Subject: Floor-standing six-axis robot arm for our rental cells

We rent handling cells to machine shops, where a robot arm loads lathes and mills over two or three shifts. We need 1,500 six-axis arms a year. Each goes from customer to customer, so it gets hard use and many first-time programmers.

The arm must reach 1,440 mm from its swivel axis to the wrist centre and carry 12 kg at the flange. The wrist must take 22 N·m about its roll and bend axes and 9.8 N·m about the flange axis. It should swing through at least 300°, the three main axes should reach 180°/s and the wrist axes 350°/s, and it should come back to a point within ±0.1 mm. Our lifting gear allows 150 kg.

It bolts to our 16 mm steel floor plate, which has four M16 threads on a 260 mm square. Our grippers centre on a 62 mm spigot, 4 mm high, and are held by eight M4 screws on an 80 mm circle, with a 4 mm pin on the same circle midway between two screws. Our cabinet has six servo amplifiers and gives 200 V three-phase, 1.5 kW, and six switched 24 V outputs.

Gripper hoses that hang outside get torn off. A bundle up to 45 mm thick must run inside from the elbow to the gripper. We also need 15 signal wires and an air line, with a 3/8 inch inlet at the foot, brought up to the elbow.

There is coolant mist and swarf: IP54 for the arm, IP67 for the wrist. If power fails, the arm must stay where it is. When somebody drives a main axis into the end of its travel, we want to replace a small part and not the arm. Our depot regreases every unit between rentals and doesn't want to take covers off to do it.

The designer's answer:

**What the load asks of the arm**

12 kg is 118 N. With 22 N·m allowed at the wrist, the load's centre may lie 22/117.7 = 0.187 m from the bend axis; with 9.8 N·m it may lie 83 mm off the flange axis. The worst holding case is the arm straight out and level with that load. I estimate 50 kg of arm beyond the shoulder, centred 0.68 m out.

**Design decisions**

1. **Two links of nearly equal length.** The shoulder stands 155 mm ahead of the swivel axis. The lower arm is 614 mm, and the upper arm is 640 mm along and 200 mm up, or 670.5 mm on the diagonal: 155 + 614 + 670.5 = 1,439.5 mm, which is 1,440 mm in round figures. Being nearly equal, the links fold well: at the elbow's lower limit the wrist centre is 255 mm from the shoulder axis.

2. **A motor and reducer at each main joint, with no balancer.** The shoulder holds 118 N × 1.47 m + 50 × 9.81 × 0.68 = 507 N·m. An 850 W motor gives 5.4 N·m × 120 × 0.8 = 518 N·m, so on that estimate it just does without help; the arm's mass has still to be calculated from the model. A spring or parallel link would ease it, but would add pivots and get in the way of the 245° shoulder range. The margin is thin, so anything fixed to the elbow's accessory pads must come off the payload at full stretch.

3. **Cycloidal reducers with their own main bearings.** The first stage is 42:14 and the second 40:1, together 120:1. Each reducer also carries its joint, so no separate bearing pair is needed. The swivel unit must be bought for the shoulder's peak torque plus the arm's weight, about 1.4 kN·m of tilting. That pulls each rear anchor with 1,400/0.28/2 = 2.5 kN, little for an M16.

4. **Iron below the shoulder, aluminium above it.** The base and turret load no lifting motor, so grey iron gives them stiffness. An iron lower arm would add about 20 kg at 0.31 m, or 61 N·m, and overload the shoulder motor. The lower arm, elbow housing, upper arm and wrist body are therefore A356.

5. **A clear bore, with the motors beside it.** The bundle needs 45 mm; liner and flange give 50. Placing all three wrist motors behind the elbow would need two more driven tubes round the 54 mm liner. At 12 mm a side for wall and bearing, they reach 102 mm, far more than the roll reducer's 56 mm hollow. So the roll motor lies across the axis and drives a face gear (17:48) and a hollow 30:1 strain-wave reducer. The bend and flange motors sit in the root of the fork.

6. **A roll shaft on two wide supports.** The reducer's crossed rollers and a 100 × 125 × 13 ball bearing stand about 104 mm apart. The shaft's weakest section is its neck, 62 mm outside and 55.4 inside. About 97 N·m of static bending over 8,480 mm³ gives 11 MPa.

7. **One belt in each cheek of the fork.** The bend belt (28:48) drives a strain-wave unit at the pivot. The flange belt (20:80) drives spur gears (20:64), then a face gear (14:56) round the corner, which leaves the bore open. Bending also turns the flange, and the controller must cancel that. Slotted motor mounts tension the belts.

8. **Trunnions fitted from outside.** The finished wrist goes between solid cheeks, and a flanged trunnion enters from each side. On the bend side, eight M3 screws clamp the reducer's hub. At 3.4 kN each and friction of 0.1 they hold 8 × 3,400 × 0.1 × 0.027 = 73 N·m, against a 62 N·m peak. Class 8.8 screws can't be tightened that far, so these must be class 12.9.

9. **A tool face that clears its seal ring.** The gripper seats 96 mm from the wrist centre. The ring's screw heads end at 94.7 mm, so even a wide gripper plate clears them by 1.3 mm. All tool holes are blind, which keeps the wrist closed.

10. **Stop pins that bend.** Swivel and elbow have one soft steel pin each; the shoulder has one for each end. Each pin wears a urethane sleeve. The shoulder loads its pin most: 1,320/0.116 = 11.4 kN. The 17.8 mm pin begins to yield at 191 N·m over a 13 mm lever, or 15 kN. In a harder crash it bends, and is then pulled out and replaced.

11. **Cables that roll or flex, but don't drag.** In the base the harness lies in a loop round the reducer's pedestal, which takes the swivel's 340°. A soft 32 mm sleeve then crosses shoulder and elbow over their axes; two clamps at mid-arm leave each joint a long free length. The wrist has its own loom, slack enough to wind round the roll shaft and plugged in under the elbow cover, so it can be changed alone.

12. **A roll stop that saves the loom.** Without one, a controller that loses its zero could tear the wrist loom, and with it the 200 V wires and the upper arm's only earth wires, so the casting could become live. A hardened 6 mm pin in the elbow's nose therefore runs in a groove in the upper arm's root. It meets the groove's end at about 172° each way, which leaves roll a range of ±170°. There the loom's shortest way round the shaft is about 240 mm, and it has 338 mm. At the reducer's peak of 90 N·m the pin takes 90/0.07 = 1.3 kN. Over a 4.5 mm lever that bends it with about 270 MPa, little for hardened steel, but without the blow.

**Torque at each joint**

| Axis | Needed, N·m | Rated, N·m | Speed, °/s |
|---|---|---|---|
| Swivel | acceleration only | 280 (850 peak) | 220 |
| Shoulder | 507 | 520 | 200 |
| Elbow | about 190 | 245 | 220 |
| Roll | 22 | 30 | 410 |
| Bend | 22 + 2 for the wrist | 28 | 410 |
| Flange | 9.8 | 13 | 610 |

Bend is 0.48 × 87.4 × 0.68 = 28.5 N·m, at 5,970 of the motor's 6,000 rpm. Flange is 0.32 × 51.2 × 0.8 = 13.1 N·m.

**Making 1,500 a year**

- **Base, turret, lower arm, elbow housing, upper arm:** sand cast, because cores form their hollows. Walls have draft, and seats carry stock for milling. Both reducer seats of the lower arm are bored in one clamping, to keep shoulder and elbow parallel; the fork's trunnion seats are bored in line.
- **Wrist body, gear cap, elbow cover, cable hood:** gravity die cast.
- **Fork side covers:** pressure die cast in A380, 3 mm thick across the face.
- **Sheet covers, connector plate, motor mounts:** laser cut. The mounts are 4 mm aluminium, to lead motor heat into the cheeks.
- **Gears:** 16MnCr5, cut and carburised. Each face gear is lapped with its pinion, and the two are replaced as a pair.
- **Roll and bend shafts, trunnions, flange:** turned C45 with ground seats.
- **Bought:** motors with brakes and absolute encoders, reducers, bearings, seals, belts, pulleys and sockets. The two strain-wave units are made to order.

**Assembly and service**

1. Bolt the swivel reducer to the base, then add turret and motor.
2. Add shoulder reducer, lower arm with its pins, and motor.
3. Add elbow reducer, housing and motor.
4. Build the roll drive on the bench, shim its mesh and insert it; add the roll stop's pin, the roll motor and the upper arm.
5. Build the wrist on the bench, set it in the fork, and fit trunnions, pulleys, motors and belts.
6. Lay the looms and close the covers.
7. Fill each drive at its lowest port with the outlet open. The ports of all six drives are reached from outside.

**Check against the brief**

| Target | Verdict |
|---|---|
| Reach 1,440 mm | Met to the nearest millimetre: 1,439.5 mm |
| Wrist moments | Met: 30, 28 and 13 N·m rated |
| 12 kg | To be tested at full stretch, where the shoulder is at 98% of rated torque on an estimated arm mass; above 518 N·m it needs a larger motor |
| Swing 300° | Met: 340° |
| 180 and 350°/s | Met: at least 200 and 410°/s |
| ±0.1 mm | To be tested; I expect about 0.09° of play at the flange, or ±0.07 mm at 83 mm off its axis; the other axes' share is still to be added up |
| 150 kg | Met: 130 kg |
| Floor and gripper patterns | Met: 260 mm square, 62 mm spigot, 80 mm circle |
| 200 V, 1.5 kW | To be tested; motor ratings add up to 2.3 kW, so the mean over the hardest cycle decides and must be worked out |
| 45 mm bundle | Met for size: 50 mm bore. Between the fork's cheeks the bundle is open above and below; how it bends there with the wrist at ±135° is to be tested. Held on the axes its radius would be 42/tan 67.5° = 17 mm, so first find the bend range it allows |
| 15 wires, air line | Met: 17 and earth, one 8 mm hose, 3/8 inch inlet |
| IP54, wrist IP67 | To be tested; the flange-drive pivot relies on a sealed bearing, which isn't made for immersion: add a lip seal |
| Holds without power | Brake on every motor; holding to be tested. The shoulder's needs 507/120 = 4.2 N·m, not yet specified |
| End-of-travel crash | Pins fitted; that they give before the castings is to be calculated and tested |
| Greasing with covers on | Met: all ports lie outside |
| Two or three shifts | Not shown: the life of reducers, belts and looms is yet to be calculated |

**Trade-offs, and work due before release**

- The wrist loom flexes to an estimated 19 mm radius where 26 is usual, so it will wear first. The arm sleeve also bends tighter than usual, to about 41 mm at the elbow. Both stay open: they need wider bends, or cables rated for these.
- Whether the roll pin holds when roll runs into it at 410°/s with a full load is to be tested. The arm mustn't be released before that, because a torn loom could leave the casting live. The load alone strikes with 12 × (0.187 × 7.16)²/2 = 11 J, too much for so thin a bare pin: it needs a buffer first.
- Bend and flange have no mechanical stops. None of the arm's own wires crosses them, but the gripper's bundle does, and a lost zero could tear it. Both axes still need stops.
- The base's floor and parts of the upper arm are hard to feed in casting. The first castings should be sectioned for voids.

design.py (build123d, millimetres) builds the pieces and their assembly, and ends with product, the parts list, where each made piece names the folder of its shop programs. Its other words: bodies: what moves as one, the first standing still; joins: how the copies of a body hold; joints: a tree, each at 0 in the pose drawn; couples: gears, screws, belts and cables; order: each copy with the way it comes from, and how far; show: about six seconds of the product at work; stands: false if it is held, hung or bolted down; mounted: what a wall, door or bench holds; part_of: the larger machine; yearly: how many are made in a year; spec: the ratings, loads, sizes and flows of such a product; drives: what moves each axis; tools: tool points with their payload; harnesses: wires and cables with their ends, holds and runs, cut to length. Part 1 of 4:

FILE: design.py
"""Six-axis hollow-wrist robot arm: 1,440 mm reach, 12 kg payload."""
import functools
import math
from collections import defaultdict, namedtuple

from build123d import *


# ---------------------------------------------------------------- outlines and patterns
# An outline is a counter-clockwise list of circles (x, y, r) joined by tangents; r < 0 is a hollow corner.


def polar(r, angle, at=(0, 0)):
    return (at[0] + r * math.cos(math.radians(angle)), at[1] + r * math.sin(math.radians(angle)))


def circle_of(r, count, start=0.0):
    return [polar(r, start + 360 * k / count) for k in range(count)]


def oblong(x0, y0, x1, y1, r):
    return [(x0 + r, y0 + r, r), (x1 - r, y0 + r, r), (x1 - r, y1 - r, r), (x0 + r, y1 - r, r)]


def cornered(*corners):
    """The outline of a polygon whose corners (x, y, r) are rounded."""
    outline = []
    for before, (x, y, r), after in zip(corners[-1:] + corners, corners, corners[1:] + corners[:1]):
        arrive, leave = math.atan2(y - before[1], x - before[0]), math.atan2(after[1] - y, after[0] - x)
        turn = (leave - arrive + math.pi) % math.tau - math.pi
        r = math.copysign(r, turn)
        outline.append((*polar(r / math.cos(turn / 2), math.degrees(arrive + turn / 2) + 90, (x, y)), r))
    return outline


def around(centre, points):
    return [(centre[0] + x, centre[1] + y, *r) for x, y, *r in points]


def inset(outline, by):
    return [(x, y, r - by) for x, y, r in outline]


def arcs(outline):
    """Start, middle, end and signed radius of each arc of an outline."""
    ways = [math.degrees(math.atan2(b[1] - a[1], b[0] - a[0]) - math.asin((b[2] - a[2]) / math.dist(a[:2], b[:2])))
            for a, b in zip(outline, outline[1:] + outline[:1])]
    found = []
    for (x, y, r), arrive, leave in zip(outline, ways[-1:] + ways, ways):
        turn = (leave - arrive) % 360 if r > 0 else -((arrive - leave) % 360)
        found.append((*(polar(r, arrive + turn * f - 90, (x, y)) for f in (0, 0.5, 1)), r))
    return found


def blended(rows, count, start=None, end=None):
    """Rows at even steps of their first size, on curves that pass through the given rows and never overshoot them."""
    rates = [[(v - u) / (b[0] - a[0]) for u, v in zip(a, b)] for a, b in zip(rows, rows[1:])]
    slopes = [rates[0], *([2 * p * q / (p + q) if p * q > 0 else 0 for p, q in zip(a, b)] for a, b in zip(rates, rates[1:])), rates[-1]]
    start, end, found = start or rows[0][0], end or rows[-1][0], []
    for at in (start + (end - start) * i / (count - 1) for i in range(count)):
        k = sum(row[0] < at for row in rows[1:-1])
        step = rows[k + 1][0] - rows[k][0]
        t = (at - rows[k][0]) / step
        found.append([(1 - t) ** 2 * ((1 + 2 * t) * a + t * step * p) + t * t * ((3 - 2 * t) * b - (1 - t) * step * q)
                      for a, b, p, q in zip(rows[k], rows[k + 1], slopes[k], slopes[k + 1])])
    return found


def belt_span(length, *teeth):
    """Centre distance of two pulleys in a belt of that pitch length."""
    free = length - BELT_PITCH * sum(teeth) / 2
    return (free + math.sqrt(free ** 2 - 2 * (BELT_PITCH * (teeth[1] - teeth[0]) / math.pi) ** 2)) / 4


# ---------------------------------------------------------------- axes and pose
SHOULDER_X, SHOULDER_Z, LOWER_ARM, ELBOW_RISE, UPPER_ARM, FLANGE_X = 155, 450, 614, 200, 640, 100
POSE = {"S": 28, "L": -25, "U": 3, "R": 0, "B": -50, "T": 0}
RANGE = {"S": (-170, 170), "L": (-90, 155), "U": (-85, 150), "R": (-170, 170), "B": (-135, 135), "T": (-360, 360)}
# The controller keeps these ranges. S, L, U and R meet a stop within 2.5 degrees beyond them; B and T have none

# Each link is drawn in its own frame: x forward, z up, the cable side toward -y.
FLOOR_PLATE = 16  # the cell's steel plate, into which the anchor screws go
BASE = Pos(0, 0, FLOOR_PLATE)
TURRET = BASE * Rot(0, 0, POSE["S"])
ARM = TURRET * Pos(SHOULDER_X, 0, SHOULDER_Z) * Rot(0, POSE["L"], 0)
ELBOW = ARM * Pos(0, 0, LOWER_ARM) * Rot(0, -POSE["U"], 0)
FORK = ELBOW * Pos(UPPER_ARM, 0, ELBOW_RISE) * Rot(POSE["R"], 0, 0)
WRIST = FORK * Rot(0, -POSE["B"], 0)

PLAN, SIDE, FRONT = Plane.XY, Plane.XZ, Plane.YZ  # heights over SIDE count toward the cable side
DRAFT, STOCK, LEAD_IN = 2, 2, 0.5  # degrees on cast walls; mm on machined faces; chamfer at fits
PLAY, SLIP, TIGHT, SNUG = 0.04, 0.02, 0.012, 0.01  # off a spigot, off a sliding seat, on a bearing seat, on a lighter one
FIRM, SHRINK = 0.005, 0.03  # on the k5 journal of a small bearing, whose outer ring slides into its seat; on a seat that holds by its grip

# ISO 4762 head diameter and key, ISO 261 pitch, ISO 273 clearance hole, counterbore
Screw = namedtuple("Screw", "head key pitch clear sink")
METRIC = {3: Screw(5.5, 2.5, 0.5, 3.4, 6.5), 4: Screw(7, 3, 0.7, 4.5, 8), 5: Screw(8.5, 4, 0.8, 5.5, 9.5), 6: Screw(10, 5, 1, 6.6, 11),
          8: Screw(13, 6, 1.25, 9, 14), 10: Screw(16, 8, 1.5, 11, 17), 16: Screw(24, 14, 2, 18, 34)}

# ---------------------------------------------------------------- main drives
# Heights along a drive count from the motor's flange toward the reducer.
Motor = namedtuple("Motor", "square pilot circle body length")
MOTOR_500, MOTOR_850 = Motor(100, 95, 115, 92, 130), Motor(130, 110, 145, 140, 196)
BELL_R, BELL_FROM, BELL_FLAT = 70, -118, 62  # the shoulder motor's bright end, over its brake and encoder
MOTOR_SHAFT_D, MOTOR_SHAFT, MOTOR_CAP_D, MOTOR_FLANGE = 19, 40, 76, 12
Reducer = namedtuple("Reducer", "flange thick spigot carrier face case_r case_m bolt_r bolt_m bolt_angles")
RV_S = Reducer(159, 22, 136, 118, 30, 74, 6, 37, 10, (30, 60, 90))
RV_L = Reducer(183, 22, 148, 132, 26, 83, 8, 44, 10, (24, 48, 72, 96))
RV_U = Reducer(133, 16, 113, 94, 34, 61.5, 5, 34, 8, (32, 60, 88))
CASE_FROM, CASE_TO, REDUCER_END, GEAR_ROOM, GEAR_ROOM_D, CASE_SCREWS = 58, 80, 96, 113, 104, 16
INPUT_TEETH, CRANK_TEETH, RING_PINS, SPUR_MODULE = 14, 42, 40, 1
CRANK_R = SPUR_MODULE * (INPUT_TEETH + CRANK_TEETH) / 2
INPUT_HUB_D, INPUT_SEAL, SEAL_AT, CARRIER_BORE = 30, (30, 42, 7), 12, 34
U_SETBACK = 40  # the elbow motor stands this much further from its reducer
S_DRIVE = Plane((0, 0, 217), x_dir=(*polar(1, 205), 0), z_dir=(0, 0, -1))
L_DRIVE = Plane((SHOULDER_X, -27, SHOULDER_Z), x_dir=(-1, 0, 0), z_dir=(0, -1, 0))
U_DRIVE = SIDE.offset(5).rotated((0, 65, 0))
ARM_HUB, ARM_HEAD = SIDE.offset(-L_DRIVE.origin.Y), Plane((0, U_DRIVE.origin.Y, LOWER_ARM), SIDE.x_dir, SIDE.z_dir)
GREASE_PORTS, HEAD_PORT_ANGLES, HEAD_PORT_R = [(0, 38), (0, -38)], (-22.5, 45, 112.5), 76
HEAD_PORTS = [Plane(ARM_HEAD.location * Rot(0, 0, angle) * Pos(0, 0, 105) * FRONT.location) for angle in HEAD_PORT_ANGLES]
HUB_SEAT = 100  # under the heads of the shoulder's case screws
# Grease goes in at the spur gears, through the reducer, and out by a groove in the carrier's seat, which ends in a well under the outlet.
Outlet = namedtuple("Outlet", "angle well port mouth end")
S_OUTLET = Outlet(0, 50, Plane(S_DRIVE.location * Pos(55.5, 0, 0) * Rot(0, 170, 0)), 0, -24)
L_OUTLET, U_OUTLET = (Outlet(240, well, Plane(drive.location * Rot(0, 0, 240) * Pos(0, 0, reducer.face - 5) * FRONT.location), mouth, well)
                      for drive, reducer, well, mouth in ((L_DRIVE, RV_L, 57, 98), (U_DRIVE, RV_U, 38, 72)))

# ---------------------------------------------------------------- stops
STOP_PIN_D, STOP_SOCKET, STOP_D, STOP_H = 18, 30, 26, 20
S_STOP, S_STOP_SEAT = (-173, 0), 129
L_STOP_R, U_STOP_R, U_STOP_ANGLE, OVERRUN, U_LUG_R = 116, 89, -95, 2, 12
L_NOTCH_ANGLES = (218, -62)  # each end of the shoulder's range has a pin of its own, which runs into a notch in the turret's cheek
L_STOPS = [polar(L_STOP_R, angle + end - side * OVERRUN) for angle, end, side in zip(L_NOTCH_ANGLES, RANGE["L"], (1, -1))]
U_STOP = polar(U_STOP_R, U_STOP_ANGLE, (0, LOWER_ARM))
U_LUG_ANGLES = [U_STOP_ANGLE - end + side * (OVERRUN + math.degrees((STOP_D / 2 + U_LUG_R) / U_STOP_R)) for end, side in zip(RANGE["U"], (1, -1))]
R_STOP_R, R_STOP_D, R_STOP_LENGTH, R_STOP_SOCKET, R_GROOVE_DEPTH = 70, 6, 28, 21, 6
R_STOP = polar(R_STOP_R, -90)  # a pin in the elbow's nose, which runs in a groove in the upper arm's root
R_GROOVE = [(0, 0, R_STOP_R + 3.4), (*polar(R_STOP_R, RANGE["R"][1] + OVERRUN - 90), 3.5),
            (0, 0, 3.6 - R_STOP_R), (*polar(R_STOP_R, RANGE["R"][0] - OVERRUN - 90), 3.5)]

# ---------------------------------------------------------------- base
FOOT, FOOT_TOP, FOOT_RELIEF, ANCHOR_SQUARE = 300, 16, 5, 260
ANCHORS = circle_of(ANCHOR_SQUARE / math.sqrt(2), 4, 45)
LOCATING_HOLES = [(134, 98), (134, -98)]
DRUM_R, DRUM_TOP = 148, 170
IRON_WALL, PEDESTAL_R, DRUM_FLOOR = 7, 84, 19  # the floor carries the arm's moment from the pedestal to the foot
PEDESTAL_PORT, PEDESTAL_PORT_R = Plane(Pos(0, 0, 112) * Rot(0, 0, 122) * FRONT.location), 88  # beyond the travel of the harness loop
NIPPLE_D, NIPPLE_LENGTH = 10, 72  # it brings that port out through the drum
BOX_BACK, BOX_FRONT, BOX_HALF, BOX_TOP, NECK_HALF = -266, -196, 134, 125, 106
PLATE_SCREWS = [(y, z) for y in (-121, 0, 121) for z in (13, 116)]
EARTH_BOSS, EARTH_FACE = (64, 30), BOX_BACK + 12
LOOP_R, LOOP_FOOT_ANGLE = 112, 140  # the harness loop in the drum

# ---------------------------------------------------------------- turret
SKIRT_R, SKIRT_FOOT, TURRET_TOP, WELL_R, SHOULDER_R = 158, 163, 236, 74, 98
DECK_FOOT, DECK_FLOOR, DECK_TOP, DECK_SIDE, DECK_FRONT, CHUTE_FLOOR = 194, 201, 276, 199, -74, 154
DECK = [(-150, -185, 16), (DECK_FRONT - 12, -189, 12), (DECK_FRONT - 12, 160, 12), (-118, 142, 30), (-25, -5, 192)]
DECK_SCREWS = [(-154, -186), (-86, -186), (-82, -157), (-82, -70), (-82, 20), (-128, 162), (-184, 88), (-208, 5), (-198, -72), (-176, -130)]
CHUTE = cornered((-100, DECK_FOOT, 10), (28, DECK_FOOT, 16), (58, 228, 16), (58, 266, 10), (24, 314, 12), (0, 314, 20), (-48, DECK_TOP, 30), (-100, DECK_TOP, 10))
SIDE_PLATE = cornered((-158, DECK_FOOT + 2, 34), (28, DECK_FOOT + 2, 16), (58, 228, 16), (58, 266, 10), (24, 314, 12), (0, 314, 20), (-48, DECK_TOP, 30), (-158, DECK_TOP, 3))
SIDE_PLATE_SCREWS = [(-143, 214), (-27, 257), (44, 232)]
CHUTE_MOUTH, CHUTE_ANGLE = (30, 282), 36
# Sections of the cheek: z, front, then x and y of the back corner and the front radius on the arm's side, and the same on the motor's side
CHEEK = [(168, 155, -50, -122, 85, 16, 112, 106), (200, 172, -50, -122, 85, 16, 112, 106), (236, 185, -46, -112, 80, 20, 106, 100),
         (268, 196, -24, -91, 68, 28, 96, 90), (310, 210, 18, -80, 52, 42, 78, 70), (360, 227, 56, -79, 32, 57, 51, 50),
         (417, 245, 65, -79, 22, 65, 13, 30), (468, 247, 66, -79, 16, 66, -30, 18)]
CHEEK_FACE, CHEEK_ROOM_FOOT = CHEEK[-1][3], 204
CHEEK_BOSS = Plane((161, -75, 279), z_dir=(0.4, -0.9, 0))
S_LUG = [(137, 173, 14, 4), (151, 174, 15, 4), (166, 174, 23, 9), (186, 174, 36, 16), (212, 173, 44, 20)]  # z, front, half width, front radius
DECK_GLAND, LOOP_BRIDGE, DECK_CLAMPS = (128, 255), 205, [(-178, -32), (-108, -128)]
HOOD_AT, HOOD_LENGTH, HOOD_WIDTH, HOOD_HEIGHT = (-103, 102), 92, 46, 41

# ---------------------------------------------------------------- lower arm
HUB_R, HUB_INSIDE, HUB_FACE, HEAD_R, HEAD_INSIDE, HEAD_FACE = 98, 85, 135, 73, 63, 124
ARM_BACK, CHANNEL_FLOOR, WAIST_INSIDE, ARM_WALL, CREST_R, CHANNEL_R = 203, 155, 124, 8, 11, 18
CREST, CHANNEL = ARM_BACK + STOCK, CHANNEL_FLOOR + 1
# Sections between hub and head: z, back, front, height and corner radius of the inner side, height of the channel's floor, x and height of its back wall, and of its front wall
ARM_ROWS = [(16, -91, 78, 88, 7, 129, -76, 131, 62, 131),
            (48, -100, 74, 88, 8, 131, -86, 139, 58, 133),
            (80, -109, 60, 88, 11, 133, -94, 154, 45, 146),
            (120, -116, 31, 94, 16, 139, -100, 176, 15, 172),
            (160, -114, 10, 110, 19, 149, -98, 195, -6, 194),
            (205, -110, -1, 122, 20, CHANNEL, -94, CREST, -17, CREST),
            (260, -109, -3, WAIST_INSIDE, 20, CHANNEL, -93, CREST, -19, CREST),
            (390, -109, -3, WAIST_INSIDE, 20, CHANNEL, -93, CREST, -19, CREST),
            (452, -107, 3, 108, 20, 154, -91, CREST, -14, CREST),
            (500, -97, 23, 84, 18, 141, -79, 197, 7, 196),
            (540, -85, 43, 68, 14, 128, -66, 181, 27, 180),
            (578, -75, 59, 66, 9, 122, -56, 164, 45, 165),
            (614, -69, 69, 66, 7, 120, -51, 149, 55, 151),
            (640, -63, 63, 66, 7, 119, -46, 137, 49, 139),
            (662, -49, 49, 66, 7, 118, -35, 120, 35, 120)]
ARM_ROOM = (108, 526)
ARM_COVER = oblong(-100, 200, -11, 460, 6)
ARM_COVER_SCREWS = [(x, z) for x in (-93, -18) for z in (228, 432)]
ARM_HOLDERS, ARM_CORE_HOLES, CORE_HOLE_D = [(-56, 300), (-56, 340)], [(-56, 276), (-56, 364)], 36
ARM_STOPS = {"L back": (L_STOPS[0], HUB_INSIDE), "L front": (L_STOPS[1], HUB_INSIDE), "U": (U_STOP, HEAD_INSIDE)}  # place and seat

# ---------------------------------------------------------------- elbow housing and roll drive
ROLL = Plane((0, 0, ELBOW_RISE), x_dir=(0, 1, 0), z_dir=(1, 0, 0))
BARREL_R, BARREL_BACK, BARREL_NOSE, BARREL_WALL, ELBOW_HUB_R, NECK_SIDE = 77, 108, 262, 8, 72, 38
NECK = [(0, 0, 66), (35, -5, 66), (231, 146, 26), (150, 170, 36), (74, 112, -40)]
NECK_ROOM = cornered((97, -17, 10), (231, 122, 10), (205, 160, 10), (128, 160, 10), (122, 80, 40), (62, 58, 8))
SIDE_BOX, SIDE_BOX_FACE = oblong(BARREL_BACK + 1, 124, 236, 276, 44), 132
SIDE_BOX_FLOOR, LOOM_PAD = 52, 78  # the box is cored down along the barrel, on which a pad stands for the loom clamp
DOME_FOOT, DOME_CROWN, DOME_TOP = cornered((115, 130, 36), (222, 130, 46), (222, 260, 36), (115, 260, 36)), oblong(119, 138, 198, 234, 17), 184
DOME_EAR, DOME_WALL = [(99, 251, 9), (128, 240, 16)], 4
SNOUT_AT, SNOUT_ANGLE, SNOUT_AXIS, SNOUT_END, SNOUT_LEAN = (106, 133), 45, 159, -12, 4  # its walls lean by so many degrees
SNOUT_R, COLLAR_R, SNOUT_BORE_R, SNOUT_BEAD = 22.5, 24.5, 19, 1.5  # the bead keeps the gland in
SNOUT_LUGS = [(4, side * 32, 7) for side in (-1, 1)]
SNOUT_FLANGE = [(SNOUT_END + 5, -23, 5), SNOUT_LUGS[0], (45, -27, 7), (45, 22, 7), SNOUT_LUGS[1], (SNOUT_END + 5, 23, 5)]
DOME_SCREWS = [DOME_EAR[0][:2], (200, 264), (219, 146), *(polar(y, SNOUT_ANGLE + 90, polar(x, SNOUT_ANGLE, SNOUT_AT)) for x, y, _ in SNOUT_LUGS)]
USER_PANEL = Plane((123, NECK_SIDE + 2, 63), x_dir=(*polar(1, 46)[:1], 0, polar(1, 46)[1]), z_dir=(0, 1, 0))
USER_PLATE, USER_SCREWS = oblong(-52, -21, 56, 21, 8), [(x, y) for x in (-46, 50) for y in (-14, 14)]
ROLL_GLAND = (-92, 240)
ROLL_CASE_D, ROLL_CASE_END, ROLL_OUTPUT, ROLL_RATIO = 128, 150, 160, 30
ROLL_BEARING, ROLL_BEARING_AT, ROLL_SEAL = (100, 125, 13), 240, (100, 125, 8)
CAP_SCREWS, ROLL_CASE_SCREWS = circle_of(70.5, 5), [polar(57, a) for a in (0, 45, 90, 135, 225, 270, 315)]
CAP_BACK, CAP_FLANGE, CAP_R, ROLL_MOTOR_X, ROLL_MOTOR_FACE = 46, 98, 47, 65, 65
ROLL_SERVO, ROLL_SHAFT_D, ROLL_KEY, ROLL_FLANGE = Motor(60, 50, 70, 92, 116), 11, 4, 7
ROLL_MOTOR_SCREWS = circle_of(ROLL_SERVO.circle / 2, 4, 45)
ROLL_MOTOR = Plane((ROLL_MOTOR_X, -ROLL_MOTOR_FACE, ELBOW_RISE), x_dir=(0, 0, 1), z_dir=(0, 1, 0))
CAP_PORT_ANGLES, CAP_PORT_X, CAP_PORT_R = (67.5, -67.5), 72, 52
CAP_PORTS = [Plane(ROLL.location * Rot(0, 0, angle) * Pos(0, 0, CAP_PORT_X) * Rot(0, DRAFT, 0) * FRONT.location) for angle in CAP_PORT_ANGLES]
BORE = 50  # clear way for the tool's cables, from the elbow to the flange

# ---------------------------------------------------------------- upper arm
FORK_OUTLINE = [(0, 0, 53), (-24, 152, -100), (-272, -163, 260), (-340, 69, 28), (-342, 18, 26), (-328, 28, 36), (-258, -66, -80), (-103, -177, -150)]
FORK_ROOT, FORK_ROOT_R, FORK_RIM, FORK_WALL = BARREL_NOSE + 2 - UPPER_ARM, 76, 82, 5
FORK_GAP, FORK_PAD, CHEEK_SEAT, COVER_TOP, COVER_WALL = 65, 64, 70, 91, 3
TUNNEL_FROM, TUNNEL_TOP, SLOT_END = -354, 41.5, -205
CORNER_SCREW = (-356, 86)
COVER_SCREWS = [(-364, 24), (-312, -1), (-223, 11), (-133, -12), (49, -9), (-44, 54), (-117, 66), (-208, 86), CORNER_SCREW, (-57, -32)]
FORK_SCREWS, ROLL_SCREWS = circle_of(39, 6), circle_of(41, 6, 30)
WIRE_WAY, WIRE_WAY_D, WIRE_WELL = (0, 40), 14, (-370, -358)  # the way stays under the roll shaft's end, and rises in a well behind the root wall
BELT_PITCH, BELT_WIDTH, BELT_AT, WRIST_MOTOR_Z = 3, 6, 80, 67
B_BELT, B_TEETH, T_BELT, T_TEETH = 642, (28, 48), 810, (20, 80)  # at peak torque they pull 76 and 88 N, of the 127 N that they may
B_MOTOR_X = -math.sqrt(belt_span(B_BELT, *B_TEETH) ** 2 - WRIST_MOTOR_Z ** 2)
T_MOTOR_X = -math.sqrt(belt_span(T_BELT, *T_TEETH) ** 2 - WRIST_MOTOR_Z ** 2)
MOTOR_FLOOR, TIE_X = TUNNEL_TOP + 4, (B_MOTOR_X + T_MOTOR_X) / 2
SMALL_MOTOR, SMALL_PILOT, SMALL_SHAFT_D, SMALL_SCREWS = 40, 30, 8, circle_of(23, 2, 45)
MOUNT, MOUNT_THICK, MOUNT_SCREWS = oblong(-22, -38, 22, 20.5, 3), 4, [(-12, -28), (12, -28)]  # it leads the motor's heat into the cheek
TRUNNION_D, TRUNNION_FLANGE_D, TRUNNION_SCREWS = 40, 62, circle_of(27, 8, 22.5)

# ---------------------------------------------------------------- wrist
COUNTER_X = 42  # the countershaft of the flange drive
EAR, EAR_INSIDE, EAR_B, EAR_T = [(0, 0, 51), (45, 0, 41)], 27, 63, 56
EAR_HOLLOW = [(0, 0, 32), (26, -23, 8), (COUNTER_X, 0, -16), (26, 23, 8)]  # it leaves a wall round the countershaft's bearing
RING_R, RING_BACK_R, RING_BACK, RING_FACE, RING_SCREW_R = 68, 60, 44, 87, 61.5
RING_SCREWS = circle_of(RING_SCREW_R, 4, 45)
BEND_CASE_D, BEND_CASE_AT, BEND_SCREWS, BEND_RATIO = 90, 44, circle_of(41, 12, 15), 50
GEAR_COVER_SCREWS = [(-43, 0), (-22, 38), (-22, -38), (20, 39), (20, -39), (55, 35), (55, -35)]
GEAR_COVER_DOWELS = [(0, 43), (0, -43)]
FLANGE_BEARING, FLANGE_SEAL, BORE_SEAL, BORE_SEAL_AT = (90, 106, 8), (100, 110, 5), (64, 74, 6), 58
FLANGE_BEARING_AT, FLANGE_SHOULDER, TWIST_ROOM_D = 77, 94, 100
FLANGE_BEARING_TO, RING_GAP = FLANGE_BEARING_AT + FLANGE_BEARING[2], 0.2  # the seal ring stands off the body, so that it presses the narrowest bearing too
SEAL_TRACK_FROM, SEAL_CONE = RING_FACE + 1, (2, 3.5)  # the cone is ISO 6194's lead-in, on which the flange enters the bore seal against its lip
MESH_SHIM = 0.3  # picked in steps of 0.02 to leave each face gear 0.05 of backlash
BEND_PORT, BEND_PORT_R = (0, -37.5), 49  # one above and one below the bend reducer
WRIST_PLUG, WRIST_PLUG_SEAT = (70, -22), 66
WRIST_OUTLET = (70, 0)

# ---------------------------------------------------------------- small gears, shafts and bearings
# After hardening, each is lapped with its pinion and the two stay a pair; the pieces' last step is vibratory polishing
FACE_MODULE, FACE_SHIFT, ROLL_TEETH, TWIST_TEETH, COUNTER_TEETH = 1.5, 0.2, (17, 48), (14, 56), (20, 64)
ROLL_FACE, TWIST_FACE = 4, 7  # how far the teeth reach beyond the pitch circle
BACKLASH, FINE_BACKLASH = 0.08, 0.025  # off each tooth, ahead of a cycloidal reducer and in the wrist's drives
ROLL_TIPS, TWIST_TIPS = (x + FACE_MODULE * (teeth[0] / 2 + FACE_SHIFT - 1) for x, teeth in ((ROLL_MOTOR_X, ROLL_TEETH), (COUNTER_X, TWIST_TEETH)))
INNER_BEARING, OUTER_BEARING, COUNTER_BEARING, PIVOT_BEARING = (17, 26, 5), (15, 28, 7), (15, 24, 5), (40, 50, 6)
INNER_BEARING_AT, OUTER_BEARING_AT, COUNTER_BEARING_AT, TRUNNION_TOP, PULLEY_FLOOR = 58.5, 68, 34, 75, 81
END_WASHER = (4.3, 14, 2)  # it bridges a pulley's bore under its screw's whole force
END_FLOAT, COUNTER_RELIEF_D = 0.1, 21  # beside one outer ring of each shaft; clear of the countershaft's inner rings
CIRCLIP_GROOVE_D, CIRCLIP_WIDTH = 27.2, 2.8  # DIN 472's groove, for a ring with inverted lugs, which clears the shaft's collar
KEYED_D, KEY, KEY_LENGTH, KEY_DEPTH = 10, 3, 8, 1.8  # DIN 6885
HEX_FLATS, HEX_PLAY, HEX_BLANK = 10, 0.1, 11.3  # the seats of the driven pulleys, whose screws clamp them endwise, and what the shafts are turned to
GENERATOR_FROM, GENERATOR_FLOOR, GENERATOR_KEY_AT, GENERATOR_TO = 38, 43.5, 50, 55.5
WHEEL_FROM, WHEEL_TO, WHEEL_SEAT, COUNTER_PINION_FROM = 49.5, 55.5, 17, 41  # the wheel is shrunk on, and grips with 50 N m against a peak of 10
PITCH_LINE, GROOVE_D, GROOVE_DEPTH = 0.38, 2, 1.1  # S3M; the grooves are drawn round
FACE_GEAR_SCREWS, TWIST_GEAR_SCREWS = circle_of(31.5, 6), circle_of(36, 8, 22.5)
TOOL_PILOT_D, TOOL_FACE, TOOL_CIRCLE = 62, FLANGE_X - 4, 80  # the pilot only centres the tool, which is screwed to the face round it, clear of the seal ring's screws
TOOL_SCREWS, TOOL_PIN = circle_of(TOOL_CIRCLE / 2, 8), polar(TOOL_CIRCLE / 2, 67.5)

# ---------------------------------------------------------------- connector plate and cable fittings
PLATE, PLATE_THICK, COVER_THICK = Plane((BOX_BACK, 0, 0), x_dir=(0, -1, 0), z_dir=(-1, 0, 0)), 4, 2
USER_SOCKET, AIR_INLET, EARTH_STUD, BATTERY, BOARD_AT = (11, 58), (11, 92), (11, 30), (72, 90), (68, 46)
Socket = namedtuple("Socket", "at pitch rows")  # between the screws along the housing; of six contacts
POWER_SOCKET, SIGNAL_SOCKET = Socket((-89, 64.5), 83, 7), Socket((-31, 64.5), 70, 4)  # housings of size 10B and 6B, so that neither takes the other's plug
BOARD, BOARD_THICK, BOARD_SCREWS, STANDOFF = (84, 46), 1.6, [(x, y) for x in (-37.5, 37.5) for y in (-18.5, 18.5)], 10
LID_SCREWS, BATTERY_SCREWS, BATTERY_TRAY = [(-37, 0), (37, 0)], [(-15, 0), (15, 0)], 11
USER_BUSH, USER_OUTLET, AIR_OUTLET = (-26, 0), (2.5, 0), (30.5, 0)
AIR_PORT = (16.66, 1.337)  # ISO 7 Rc 3/8
SLEEVE_D, LOOP_D, TRUNK_D, BRANCH_D, WRIST_LOOM_D = 32, 23, 18.5, 12.5, 9
GLAND_WIDTH, GLAND_HEIGHT = 42, DECK_SIDE - CHUTE_FLOOR
LOOM_CLAMP = (143, 194)
# Bore, hole and head of the bushes. They are slit, and go in once the plugs have passed their holes.
BUSH, DECK_BUSH, ROLL_BUSH, HOOD_BUSH, LOOM_BUSH = (10, 24, 28), (10, 32, 36), (6.5, 20, 28), (10, 26, 36), (WRIST_LOOM_D, WIRE_WAY_D, 17.5)
HOOD_SCREWS = [(HOOD_AT[0] + x, HOOD_AT[1] + y) for x, y in ((-17, -10), (17, -10), (0, 39))]

# ---------------------------------------------------------------- modelling features
# A machined feature runs from its mouth z0 to its floor z1, over its plane. Each piece keeps its list for the programs.
Feature = namedtuple("Feature", "kind name plane at size z0 z1 more")
machined = []


def piece(make):
    """Builds a piece once, and hangs its machined features on it."""
    @functools.cache
    @functools.wraps(make)
    def once(*sizes):
        first = len(machined)
        shape = make(*sizes)
        shape.features = {f.name: f for f in machined[first:]}
        return shape
    return once


def sketch(plane, outline, z=0):
    with BuildSketch(plane.offset(z)) as drawn:
        if len(outline) == 1:
            with Locations(outline[0][:2]):
                Circle(outline[0][2])
        else:
            bends = arcs(outline)
            with BuildLine():
                for (start, middle, end, r), after in zip(bends, bends[1:] + bends[:1]):
                    if r:
                        ThreePointArc(start, middle, end)
                    Line(end, after[0])
            make_face()
    return drawn.sketch


def pad(plane, outline, z0, z1, draft=0, edge=0, mode=Mode.ADD):
    """Extrudes an outline from z0 to z1; it narrows by the draft, and its far edge is rounded."""
    way = plane.z_dir * math.copysign(1, z1 - z0)
    with BuildPart() as block:
        if draft:
            loft([sketch(plane, outline, z0), sketch(plane, inset(outline, abs(z1 - z0) * math.tan(math.radians(draft))), z1)], ruled=True)
        else:
            extrude(sketch(plane, outline, z0), abs(z1 - z0), dir=way)
        if edge:
            fillet(block.faces().sort_by(Axis(plane.origin, way))[-1].edges(), edge)
    return block.part if mode == Mode.PRIVATE else add(block.part, mode=mode)


def spun(plane, *profile, mode=Mode.ADD):
    """Revolves a half section (r, z) or (r, z, fillet) about the plane's normal."""
    section = Plane(plane.origin, plane.x_dir, -plane.y_dir)
    revolve(sketch(section, cornered(*((*p, 0)[:3] for p in profile))), Axis(plane.origin, plane.z_dir), mode=mode)


def pins(plane, points, d, z0, z1, mode=Mode.ADD):
    with Locations(*(plane.location * Pos(x, y, (z0 + z1) / 2) for x, y in points)):
        Cylinder(d / 2, abs(z1 - z0), mode=mode)


def sunk(plane, points, z0, z1, *profile):
    """Cuts a round hollow (r, depth) at each point, from z0 toward z1."""
    with BuildPart() as tool:
        spun(PLAN, (0, 0), *profile, *([(0, profile[-1][1])] if profile[-1][0] else []))
    with Locations(*(plane.location * Pos(x, y, z0) * Rot(180 * (z1 < z0), 0, 0) for x, y in points)):
        add(tool.part, mode=Mode.SUBTRACT)


def creases(shape, where=lambda p: True):
    """The edges at which two faces meet at an angle."""
    sides = defaultdict(list)
    for face in shape.faces():
        for edge in face.edges():
            sides[edge].append(face)
    return [e for e, f in sides.items() if len(f) == 2 and where(e @ 0.5) and f[0].normal_at(e @ 0.5).get_angle(f[1].normal_at(e @ 0.5)) > 8]


def faced(name, plane, outline, z0, z1):
    """A face that is milled flat, open on all sides."""
    machined.append(Feature("face", name, plane, outline, 0, z0, z1, None))
    pad(plane, outline, z0, z1, mode=Mode.SUBTRACT)


def pocket(name, plane, outline, z0, z1, kind="pocket"):
    """Of the kind "walls", its middle is open already."""
    machined.append(Feature(kind, name, plane, outline, 0, z0, z1, None))
    pad(plane, outline, z0, z1, mode=Mode.SUBTRACT)


def bored(name, plane, d, z0, z1, at=(0, 0), cored=0, fit=False):
    """A round seat with a flat floor, opened from the cored diameter; a fit has a lead-in."""
    machined.append(Feature("fit" if fit else "bore", name, plane, [at], d, z0, z1, cored))
    mouth = [(d / 2 + LEAD_IN, 0), (d / 2, LEAD_IN)] if fit else [(d / 2, 0)]
    sunk(plane, [at], z0, z1, *mouth, (d / 2, abs(z1 - z0)))


def drilled(name, plane, points, d, z0, z1, kind="drill"):
    """Through holes; of the kind "sink" they have a flat floor, of the kind "ream" they are H7."""
    machined.append(Feature(kind, name, plane, points, d, z0, z1, None))
    pins(plane, points, d, z0, z1, Mode.SUBTRACT)


def counterbored(name, plane, points, m, z0, seat, z1):
    drilled(name + " heads", plane, points, METRIC[m].sink, z0, seat, "sink")
    drilled(name, plane, points, METRIC[m].clear, seat, z1)


def tapped(name, plane, points, m, z0, z1, through=False, pitch=None):
    """Threads from z0 to z1; a blind one is drilled two pitches deeper."""
    pitch = pitch or METRIC[m].pitch
    machined.append(Feature("tap through" if through else "tap", name, plane, points, m, z0, z1, pitch))
    deep, core = abs(z1 - z0), (m - pitch) / 2
    point = [] if through else [(core, deep), (core, deep + 2 * pitch), (0, deep + 2 * pitch + core * math.tan(math.radians(20)))]
    sunk(plane, points, z0, z1, (m / 2, 0), (m / 2, deep), *point)


def ported(name, planes, mouth, end, thread=12):
    """Grease ports, drilled in a jig and tapped M6 at their mouths."""
    for k, plane in enumerate(planes, 1):
        machined.append(Feature("port", f"{name} {k}", plane, [(0, 0)], 6, mouth, end, thread))
        sunk(plane, [(0, 0)], mouth + 1, end, (3, 0), (3, thread + 1), (2.5, thread + 1), (2.5, mouth + 1 - end))


def gland_rib(plane, floor, rim):
    """Left standing in a hollow, round three sides of the sleeve's gland."""
    for side in (1, -1):
        pad(plane, around((0, side * 24), oblong(-4, -5.5, 4, 5.5, 2)), floor, rim, 1.2, mode=Mode.SUBTRACT)
    pad(plane, oblong(-3.5, -22, 3.5, 22, 2), floor, floor + math.copysign(1 + STOCK, rim - floor), DRAFT, mode=Mode.SUBTRACT)


def gland_seat(plane, rim, floor):
    pocket("gland seat", plane, oblong(-10, 0.1 - GLAND_WIDTH / 2, 10, GLAND_WIDTH / 2 - 0.1, 5.5), rim, floor, "walls")


def turned_plane(plane, at, angle, z=0):
    return Plane(plane.location * Pos(*at, z) * Rot(0, 0, angle))


CHUTE_WAY, SNOUT = turned_plane(SIDE, CHUTE_MOUTH, CHUTE_ANGLE), turned_plane(SIDE, SNOUT_AT, SNOUT_ANGLE)


# ---------------------------------------------------------------- base
PEDESTAL_TOP = S_DRIVE.origin.Z - CASE_TO


@functools.cache
def base_body():
    with BuildPart() as body:
        pad(PLAN, oblong(-FOOT / 2, -FOOT / 2, FOOT / 2, FOOT / 2, 20), FOOT_RELIEF, FOOT_TOP + 1, DRAFT, 3)
        pad(PLAN, oblong(BOX_FRONT - 20, 1 - BOX_HALF, -FOOT / 2 + 20, BOX_HALF - 1, 5), FOOT_RELIEF, FOOT_TOP - 4, DRAFT, 2)
        for angle in range(0, 360, 90):
            pad(PLAN.rotated((0, 0, angle)), oblong(40, 76, FOOT / 2, FOOT / 2, 20) if angle % 180 == 0 else oblong(76, 40, FOOT / 2, FOOT / 2, 20), FOOT_RELIEF, -STOCK, DRAFT)
        spun(PLAN, (0, 8), (DRUM_R + 1, 8), (DRUM_R - 2, DRUM_TOP, 2), (0, DRUM_TOP))
        pad(PLAN, cornered((BOX_BACK - 5, -BOX_HALF, 8), (BOX_FRONT, -BOX_HALF, 10), (BOX_FRONT, -NECK_HALF, 10), (-100, -NECK_HALF, 10),
                           (-100, NECK_HALF, 10), (BOX_FRONT, NECK_HALF, 10), (BOX_FRONT, BOX_HALF, 10), (BOX_BACK - 5, BOX_HALF, 8)), FOOT_RELIEF, BOX_TOP, 1.2, 4)
        pad(PLAN, [(*S_STOP, 16.5)], BOX_TOP - 1, S_STOP_SEAT + STOCK, DRAFT)
        pad(PLAN, [(0, 0, PEDESTAL_R - IRON_WALL)], FOOT_RELIEF - 1, S_DRIVE.origin.Z - GEAR_ROOM - 10, DRAFT, 8, Mode.SUBTRACT)
    return body.part


@functools.cache
def base_room():
    """The ring in which the harness loop rolls, and the connector box."""
    with BuildPart() as room:
        wall, floor = DRUM_R - IRON_WALL, S_DRIVE.origin.Z - GEAR_ROOM
        seat, step = RV_S.spigot / 2 - STOCK - 1, S_DRIVE.origin.Z - REDUCER_END
        spun(PLAN, (0, floor), (GEAR_ROOM_D / 2, floor, 3), (GEAR_ROOM_D / 2 + 1, step), (seat, step, 3), (seat + 1, PEDESTAL_TOP + STOCK),
             (PEDESTAL_R - 1, PEDESTAL_TOP + STOCK), (PEDESTAL_R + 1, DRUM_FLOOR, 6), (wall + 1, DRUM_FLOOR, 6), (wall - 2.5, DRUM_TOP + 25), (0, DRUM_TOP + 25))
        pad(FRONT, oblong(-NECK_HALF + 9, DRUM_FLOOR, NECK_HALF - 9, BOX_TOP - 9, 8), BOX_FRONT - 12, -100)
        pad(FRONT, oblong(-BOX_HALF + 9, 12, BOX_HALF - 9, BOX_TOP - 9, 8), BOX_BACK + 14, BOX_FRONT - 9, edge=5)
        pad(FRONT, oblong(-113, 20, 113, 109, 8), BOX_BACK - 35, BOX_BACK + 15)
        pad(PLAN, [(*polar(LOOP_R, LOOP_FOOT_ANGLE), 19)], DRUM_FLOOR - 1, 22, 5, mode=Mode.SUBTRACT)
        pad(PEDESTAL_PORT, [(0, 0, 9)], PEDESTAL_R - 4, PEDESTAL_PORT_R, 5, mode=Mode.SUBTRACT)
        pad(PLAN, around(S_STOP, oblong(-4, -NECK_HALF, 4, NECK_HALF, 2)), BOX_TOP, BOX_TOP - 25, DRAFT, mode=Mode.SUBTRACT)
        pad(PLAN, [(*S_STOP, 22)], BOX_TOP, S_STOP_SEAT - STOP_SOCKET - 8, DRAFT, 4, Mode.SUBTRACT)
        pad(FRONT, around(EARTH_BOSS, [(0, 0, 7), (0, -20, 10)]), EARTH_FACE + 18, EARTH_FACE - STOCK, DRAFT, mode=Mode.SUBTRACT)
    return room.part


@piece
def make_base():
    with BuildPart() as part:
        add(base_body())
        add(base_room(), mode=Mode.SUBTRACT)
        faced("foot pads", PLAN, oblong(-152, -152, 152, 152, 5), -STOCK, 0)
        drilled("nipple way", PEDESTAL_PORT, [(0, 0)], NIPPLE_D + 0.5, DRUM_R + 1, DRUM_R - IRON_WALL - 3, "port")
        ported("S grease inlet", [PEDESTAL_PORT], PEDESTAL_PORT_R, GEAR_ROOM_D / 2 - 1)
        bored("pedestal", S_DRIVE, 2 * PEDESTAL_R + 4, CASE_TO - STOCK, CASE_TO, cored=RV_S.spigot - 6)
        bored("reducer seat", S_DRIVE, RV_S.spigot, CASE_TO, REDUCER_END + 1, cored=GEAR_ROOM_D, fit=True)
        tapped("reducer screws", S_DRIVE, case_screws(RV_S), RV_S.case_m, CASE_TO, CASE_TO + 15)
        counterbored("anchors", PLAN, ANCHORS, 16, FOOT_TOP + 1, FOOT_TOP, 0)
        drilled("locating holes", PLAN, LOCATING_HOLES, 12, 0, FOOT_TOP + 1, "ream")
        drilled("clamp seat", PLAN, [polar(LOOP_R, LOOP_FOOT_ANGLE)], 40, 22, 21, "sink")
        tapped("clamp screw", PLAN, [polar(LOOP_R, LOOP_FOOT_ANGLE)], 5, 0, 22, through=True)
        drilled("stop seat", PLAN, [S_STOP], 34, S_STOP_SEAT + STOCK, S_STOP_SEAT, "sink")
        drilled("stop pin", PLAN, [S_STOP], STOP_PIN_D, S_STOP_SEAT, S_STOP_SEAT - STOP_SOCKET, "dowel")
        faced("box rim", FRONT, oblong(-135, 0, 135, 128, 2), BOX_BACK - 5, BOX_BACK)
        tapped("plate screws", FRONT, PLATE_SCREWS, 5, BOX_BACK, BOX_BACK + 10)
        drilled("earth seat", FRONT, [EARTH_BOSS], 17, EARTH_FACE - STOCK, EARTH_FACE, "sink")
        tapped("earth screw", FRONT, [EARTH_BOSS], 5, EARTH_FACE, EARTH_FACE + 12)
    return part.part


# ---------------------------------------------------------------- turret
def cheek(wall=0, foot=None):
    loft([sketch(PLAN, inset(cornered((back, flare, 14), (front, CHEEK_FACE, near), (front, side, far), (far_back, side, 14)), wall), z)
          for z, front, back, flare, near, far_back, side, far in blended(CHEEK, 13, foot, CHEEK[-1][0] - 2 * wall)])


def stop_notches(wall=0):
    """Where the shoulder's stop pins end their travel."""
    for angle, side in zip(L_NOTCH_ANGLES, (1, -1)):
        notch = [(L_STOP_R + 1, -side * 2, STOP_D / 2 + 2), (*polar(L_STOP_R + 3, -side * 24), STOP_D / 2 + 4)]
        pad(turned_plane(SIDE, (SHOULDER_X, SHOULDER_Z), angle), inset(notch, -wall), HUB_INSIDE - STOP_H - 5 - wall, HUB_INSIDE + 5, mode=Mode.SUBTRACT)


@functools.cache
def turret_body():
    with BuildPart() as body:
        spun(PLAN, (0, SKIRT_FOOT), (SKIRT_R - 1, SKIRT_FOOT, 2), (SKIRT_R, DECK_FOOT), (SKIRT_R - 1, TURRET_TOP, 8), (0, TURRET_TOP))
        cheek()
        stop_notches()
        spun(L_DRIVE, (0, -4), (SHOULDER_R, -4, 5), (SHOULDER_R, CASE_FROM - 2, 3), (0, CASE_FROM - 2))
        pad(PLAN, DECK, DECK_FOOT, DECK_TOP + STOCK, 1)
        pad(SIDE, CHUTE, DECK_SIDE + STOCK + 1, CHUTE_FLOOR - 12, edge=5)
        loft([sketch(PLAN, cornered((142, -half - 4, 2), (front, -half, r), (front, half, r), (142, half + 4, 2)), z)
              for z, front, half, r in blended(S_LUG, 9)])  # stop lug of S
        pad(CHEEK_BOSS, [(0, 0, 8)], -5, 5, 5, 3)
        pad(SIDE, oblong(SHOULDER_X - 36, SHOULDER_Z + 70, SHOULDER_X - 4, SHOULDER_Z + 114, 4), 56, 34)  # zeroing block
        panel = Plane((0, 0, 0), x_dir=(*polar(1, 34), 0), z_dir=(*polar(1, -56), 0))
        frame = cornered((-42, 180, 7), (28, 180, 7), (50, 224, 7), (-42, 224, 7))
        pad(panel, frame, 140, SKIRT_R + 4, edge=2)
        pad(panel, inset(frame, 5), SKIRT_R + 5, SKIRT_R - 2, mode=Mode.SUBTRACT)
    return body.part


@functools.cache
def turret_room():
    """The roof of the harness ring and the hollow of the cheek."""
    with BuildPart() as room:
        cheek(IRON_WALL + 2, CHEEK_ROOM_FOOT)
        stop_notches(IRON_WALL + 4)
        pins(L_DRIVE, [(0, 0)], 2 * SHOULDER_R - 4, -160, 80, Mode.SUBTRACT)
        pins(PLAN, [(0, 0)], 2 * (WELL_R + IRON_WALL + 1), CHEEK_ROOM_FOOT - 4, 480, Mode.SUBTRACT)
        hub, roof = S_DRIVE.origin.Z - RV_S.face - 5, TURRET_TOP - IRON_WALL - 1
        spun(PLAN, (0, SKIRT_FOOT - 35), (DRUM_R + 2, SKIRT_FOOT - 35), (DRUM_R + 2, DRUM_TOP + 4), (DRUM_R - 3, DRUM_TOP + 12), (DRUM_R - 3, roof, 5),
             (WELL_R + IRON_WALL, roof, 5), (WELL_R + IRON_WALL, hub + 22, 5), (66, hub + 12, 5), (65, hub), (0, hub))
        pad(PLAN, oblong(-160, -10, -60, 10, 2), LOOP_BRIDGE - 11, LOOP_BRIDGE + 1, mode=Mode.SUBTRACT)
    return room.part

@functools.cache
def turret_tray():
    """The inside of the deck, and the chute that leads to the sleeve."""
    with BuildPart() as tray:
        pad(PLAN, inset(DECK, IRON_WALL + 1), DECK_TOP + 30, DECK_FLOOR, edge=3)
        pins(SIDE, SIDE_PLATE_SCREWS[:1], 14, DECK_SIDE - 16, DECK_SIDE, Mode.SUBTRACT)
        pad(PLAN, oblong(-150, -10, -60, 10, 2), LOOP_BRIDGE - 11, LOOP_BRIDGE + 1, mode=Mode.SUBTRACT)
        pad(SIDE, [(-96, 232, 24), (-44, 228, 24), (*polar(36, CHUTE_ANGLE, CHUTE_MOUTH), 24), (-42.3, 296, -30), (-96, 242, 24)], CHUTE_FLOOR - 1, DECK_SIDE + 25)
        pad(SIDE, [(-44, 214, 11), (22, 214, 11), (24, 240, 11)], CHUTE_FLOOR - 1, DECK_SIDE + 25)
        pad(SIDE, around(SIDE_PLATE_SCREWS[1], [(0, 0, 8), (-7, 18, 12)]), CHUTE_FLOOR - 1, DECK_SIDE + STOCK + 1, DRAFT, mode=Mode.SUBTRACT)
        gland_rib(CHUTE_WAY, CHUTE_FLOOR - 1, DECK_SIDE + STOCK + 1)
        pins(PLAN, DECK_SCREWS, 14, DECK_TOP - 16, DECK_TOP + STOCK, Mode.SUBTRACT)
    return tray.part


def drive_hollows(plane, motor, reducer, setback=0):
    """Cores out a motor's pilot and the way of its input gear."""
    spun(plane, (0, -setback - 5), (motor.pilot / 2 - 2.5, -setback - 5), (motor.pilot / 2 - 6, 4, 2), (14, 4), (13, reducer.face + 8), (0, reducer.face + 8), mode=Mode.SUBTRACT)


def case_screws(reducer):
    return circle_of(reducer.case_r, CASE_SCREWS, 180 / CASE_SCREWS)


def carrier_bolts(reducer):
    return [polar(reducer.bolt_r, third + angle) for third in (0, 120, 240) for angle in reducer.bolt_angles]


def bolt_seat(reducer):
    return 7 + reducer.bolt_m


def drive_seats(axis, plane, motor, reducer, outlet, face_d, setback=0):
    """The motor's pilot, the lip seal and the reducer's carrier, on the two sides of one wall."""
    bored(axis + " motor face", plane, face_d, -setback - 3, -setback, cored=motor.pilot - 10)
    bored(axis + " motor pilot", plane, motor.pilot, -setback, 6 - setback, cored=26 if not setback else motor.pilot - 12, fit=True)
    if setback:
        bored(axis + " screw face", plane, motor.pilot - 8, 6 - setback, 6, cored=26)
    bored(axis + " seal seat", plane, INPUT_SEAL[1], 6, SEAL_AT + INPUT_SEAL[2], cored=26, fit=True)
    bored(axis + " gear way", plane, CARRIER_BORE, SEAL_AT + INPUT_SEAL[2], reducer.face + 1, cored=26)
    tapped(axis + " motor screws", plane, circle_of(motor.circle / 2, 4, 45), 8, -setback, 15 - setback)
    counterbored(axis + " carrier screws", plane, carrier_bolts(reducer), reducer.bolt_m, 6, bolt_seat(reducer), reducer.face + 1)
    bored(axis + " carrier rim", plane, reducer.carrier + 14, reducer.face + 6, reducer.face + 4, cored=26)
    bored(axis + " carrier seat", plane, reducer.carrier, reducer.face + 4, reducer.face, cored=26, fit=True)
    pocket(axis + " grease groove", turned_plane(plane, (0, 0), outlet.angle), oblong(8, -4.5, outlet.well + 3, 4.5, 4.25), reducer.face, reducer.face - 3)
    drilled(axis + " grease well", plane, [polar(outlet.well, outlet.angle)], 11, reducer.face, reducer.face - 9, "sink")
    ported(axis + " grease outlet", [outlet.port], outlet.mouth, outlet.end)


@functools.cache
def turret_casting():
    with BuildPart() as casting:
        add(turret_body())
        spun(S_DRIVE, (0, -310), (WELL_R, -310), (WELL_R, -STOCK, 1), (0, -STOCK), mode=Mode.SUBTRACT)
        spun(L_DRIVE, (0, -160), (88, -160), (86, -STOCK, 1), (0, -STOCK), mode=Mode.SUBTRACT)
        spun(L_DRIVE, (0, RV_L.face + 5), (RV_L.spigot / 2 + 14, RV_L.face + 5, 4), (RV_L.spigot / 2 + 16, CASE_TO), (0, CASE_TO), mode=Mode.SUBTRACT)
        pad(SIDE, oblong(55, 404, 86, 496, 4), -60, -L_DRIVE.origin.Y - STOCK - 1, mode=Mode.SUBTRACT)  # where the two wells meet
        add(turret_room(), mode=Mode.SUBTRACT)
        add(turret_tray(), mode=Mode.SUBTRACT)
        drive_hollows(S_DRIVE, MOTOR_500, RV_S)
        drive_hollows(L_DRIVE, MOTOR_850, RV_L)
    return casting.part


@piece
def make_turret():
    with BuildPart() as part:
        add(turret_casting())
        drive_seats("S", S_DRIVE, MOTOR_500, RV_S, S_OUTLET, 137)
        drive_seats("L", L_DRIVE, MOTOR_850, RV_L, L_OUTLET, 168)
        faced("deck rim", PLAN, oblong(-230, -210, DECK_FRONT + 6, 185, 2), DECK_TOP + STOCK, DECK_TOP)
        tapped("deck screws", PLAN, DECK_SCREWS, 5, DECK_TOP, DECK_TOP - 10)
        drilled("clamp seat", PLAN, [(-LOOP_R, 0)], 40, LOOP_BRIDGE + 1, LOOP_BRIDGE, "sink")
        tapped("clamp screw", PLAN, [(-LOOP_R, 0)], 5, LOOP_BRIDGE - 11, LOOP_BRIDGE + 1, through=True)
        drilled("floor seats", PLAN, DECK_CLAMPS, 32, DECK_FLOOR, DECK_FLOOR - 1, "sink")
        tapped("floor screws", PLAN, DECK_CLAMPS, 5, DECK_FOOT, DECK_FLOOR, through=True)
        faced("side rim", SIDE, oblong(-175, 185, 70, 325, 2), DECK_SIDE + STOCK + 1, DECK_SIDE)
        tapped("side screws", SIDE, SIDE_PLATE_SCREWS, 5, DECK_SIDE, DECK_SIDE - 10)
        gland_seat(CHUTE_WAY, DECK_SIDE, CHUTE_FLOOR)
        drilled("bush seat", FRONT, [DECK_GLAND], DECK_BUSH[2] + 1, DECK_FRONT, DECK_FRONT - 2, "sink")
        drilled("bush", FRONT, [DECK_GLAND], DECK_BUSH[1], DECK_FRONT - 2, DECK_FRONT - 10, "sink")
    return part.part


# ---------------------------------------------------------------- lower arm
def arm_section(back, front, inside, r, floor, back_x, back_top, front_x, front_top):
    """A rounded back, and two round-topped walls with the cable channel between them."""
    foot = CREST_R + CHANNEL_R + 2
    return [(back_x, CREST_R - back_top, CREST_R), (back_x + foot, -floor - CHANNEL_R, -CHANNEL_R), (front_x - foot, -floor - CHANNEL_R, -CHANNEL_R),
            (front_x, CREST_R - front_top, CREST_R), (front - r, -inside - r, r), (back + r, -inside - r, r)]


@functools.cache
def arm_body():
    with BuildPart() as body:
        loft([sketch(PLAN, arm_section(*sizes), z) for z, *sizes in blended(ARM_ROWS, 35)])
        for z, r, inside, face, edge in ((0, HUB_R, HUB_INSIDE, HUB_FACE, 5), (LOWER_ARM, HEAD_R, HEAD_INSIDE, HEAD_FACE, 10)):
            spun(turned_plane(SIDE, (0, z), -90 if z else 90), (0, inside), (r, inside, 2), (r - 1.7, face, edge), (0, face))
        spun(ARM_HUB, (0, 100), (66, 100), (57, GEAR_ROOM + 7, 6), (0, GEAR_ROOM + 7))  # dome over the spur gears
        for at, seat in ARM_STOPS.values():
            pad(SIDE, [(*at, 16.5)], seat + STOP_SOCKET, seat - STOCK, DRAFT)
        for angle in HEAD_PORT_ANGLES:
            pad(turned_plane(ARM_HEAD, (0, 0), angle), oblong(58, -8, HEAD_PORT_R + 1.5, 8, 4), CASE_FROM + 9, 114, DRAFT, 2)
        add(reducer_rooms(), mode=Mode.SUBTRACT)
    return body.part


@functools.cache
def reducer_rooms():
    """The stepped hollows of hub and head, as cast."""
    with BuildPart() as rooms:
        for plane, reducer in ((ARM_HUB, RV_L), (ARM_HEAD, RV_U)):
            rim, seat = reducer.flange / 2 - STOCK, reducer.spigot / 2 - STOCK
            spun(plane, (0, CASE_FROM - 8), (rim, CASE_FROM - 8), (rim - 1, CASE_TO - STOCK), (seat, CASE_TO - STOCK), (seat - 0.6, REDUCER_END - 1),
                 (GEAR_ROOM_D / 2 + 0.7, REDUCER_END - 1), (GEAR_ROOM_D / 2, GEAR_ROOM, 4), (0, GEAR_ROOM))
    return rooms.part


@functools.cache
def arm_room():
    """The hollow of the waist, with the two holes by which its core is held."""
    with BuildPart() as room:
        loft([sketch(PLAN, oblong(back_x - 4, ARM_WALL - floor, front_x + 3, -inside - ARM_WALL, 7), z)
              for z, _, _, inside, _, floor, back_x, _, front_x, _ in blended(ARM_ROWS, 20, *ARM_ROOM)])
        pins(SIDE, ARM_CORE_HOLES, CORE_HOLE_D, 100, 140)
        for at, seat in ARM_STOPS.values():
            pad(SIDE, [(*at, 18)], seat, ARM_BACK, DRAFT, mode=Mode.SUBTRACT)
    return room.part


@piece
def make_lower_arm():
    with BuildPart() as part:
        add(arm_body())
        add(arm_room(), mode=Mode.SUBTRACT)
        for axis, plane, reducer in (("L", ARM_HUB, RV_L), ("U", ARM_HEAD, RV_U)):
            bored(axis + " flange room", plane, reducer.flange + 1, CASE_FROM - 1, CASE_TO, cored=reducer.spigot - 6)
            bored(axis + " reducer seat", plane, reducer.spigot, CASE_TO, REDUCER_END + 1, cored=GEAR_ROOM_D, fit=True)
        drilled("L case screws", ARM_HUB, case_screws(RV_L), METRIC[RV_L.case_m].clear, CASE_TO, HUB_SEAT)
        drilled("L screw heads", ARM_HUB, case_screws(RV_L), METRIC[RV_L.case_m].sink, HUB_SEAT + 26, HUB_SEAT, "sink")
        tapped("U case screws", ARM_HEAD, case_screws(RV_U), RV_U.case_m, CASE_TO, CASE_TO + 16)
        for axis, (at, seat) in ARM_STOPS.items():
            bored(axis + " stop seat", SIDE, 34, seat - STOCK, seat, at)
            bored(axis + " stop pin", SIDE, STOP_PIN_D, seat, seat + STOP_SOCKET, at, fit=True)
        drilled("L plug seats", ARM_HUB, GREASE_PORTS, METRIC[6].sink, GEAR_ROOM + 7, GEAR_ROOM + 6, "sink")
        tapped("L grease inlets", ARM_HUB, GREASE_PORTS, 6, GEAR_ROOM + 6, GEAR_ROOM, through=True)
        ported("U grease inlet", HEAD_PORTS, HEAD_PORT_R + 1, GEAR_ROOM_D / 2 - 1)
        faced("cover face", SIDE, oblong(-120, 170, 10, 485, 2), CREST + 1, ARM_BACK)
        tapped("cover screws", SIDE, ARM_COVER_SCREWS, 5, ARM_BACK, ARM_BACK - 12)
        for k, (x, z) in enumerate(ARM_HOLDERS, 1):
            pocket(f"holder seat {k}", SIDE, oblong(x - 20.5, z - 14, x + 20.5, z + 14, 6.5), CHANNEL_FLOOR + 12, CHANNEL_FLOOR)
        tapped("holder screws", SIDE, ARM_HOLDERS, 5, CHANNEL_FLOOR, CHANNEL_FLOOR - ARM_WALL - 1, through=True)
    return part.part


# ---------------------------------------------------------------- elbow housing
@functools.cache
def elbow_body():
    with BuildPart() as body:
        for side in (1, -1):
            pad(SIDE, NECK, 0, side * NECK_SIDE, DRAFT, 22)
        spun(ROLL, (0, BARREL_BACK - STOCK), (BARREL_R, BARREL_BACK - STOCK), (BARREL_R, BARREL_NOSE + STOCK), (0, BARREL_NOSE + STOCK))
        fillet(creases(body.part, lambda p: BARREL_BACK < p.X < BARREL_NOSE and p.Z > 110 and abs(math.hypot(p.Y, p.Z - ELBOW_RISE) - BARREL_R) < 0.1), 6)
        spun(SIDE, (0, -NECK_SIDE + 1), (ELBOW_HUB_R - 1, -NECK_SIDE + 1, 3), (ELBOW_HUB_R + 1, 0), (ELBOW_HUB_R - 1, 61, 3), (0, 61))
        pad(SIDE, SIDE_BOX, 0, SIDE_BOX_FACE + STOCK, 1)
        pad(SIDE, DOME_EAR, SIDE_BOX_FACE + STOCK, SIDE_BOX_FACE - 16, edge=3)
        pad(SNOUT, SNOUT_FLANGE, SIDE_BOX_FACE + STOCK, SIDE_BOX_FACE - 15, edge=3)
        pad(USER_PANEL, inset(USER_PLATE, -2), -24, 1, DRAFT)
        for x in (140, 205):  # accessory pads
            pad(PLAN, [(x, -26, 9), (x, 0, 11), (x, 26, 9), (x, 0, 11)], ELBOW_RISE + 60, ELBOW_RISE + BARREL_R + 3)
        for angle in U_LUG_ANGLES:  # stop lugs of U
            pad(SIDE, [(*polar(r, angle), U_LUG_R + 1.5) for r in (ELBOW_HUB_R - 6, U_STOP_R)], 0, 59, DRAFT, 2)
        pad(SIDE, [(*polar(r, U_LUG_ANGLES[1]), U_LUG_R + 1.5) for r in (ELBOW_HUB_R - 6, U_STOP_R)], 0, -8, DRAFT, 6)
        pad(SIDE, [(117, 24, 7), (133, 28, 7)], 20, NECK_SIDE + 5, 5, 2)
    return body.part
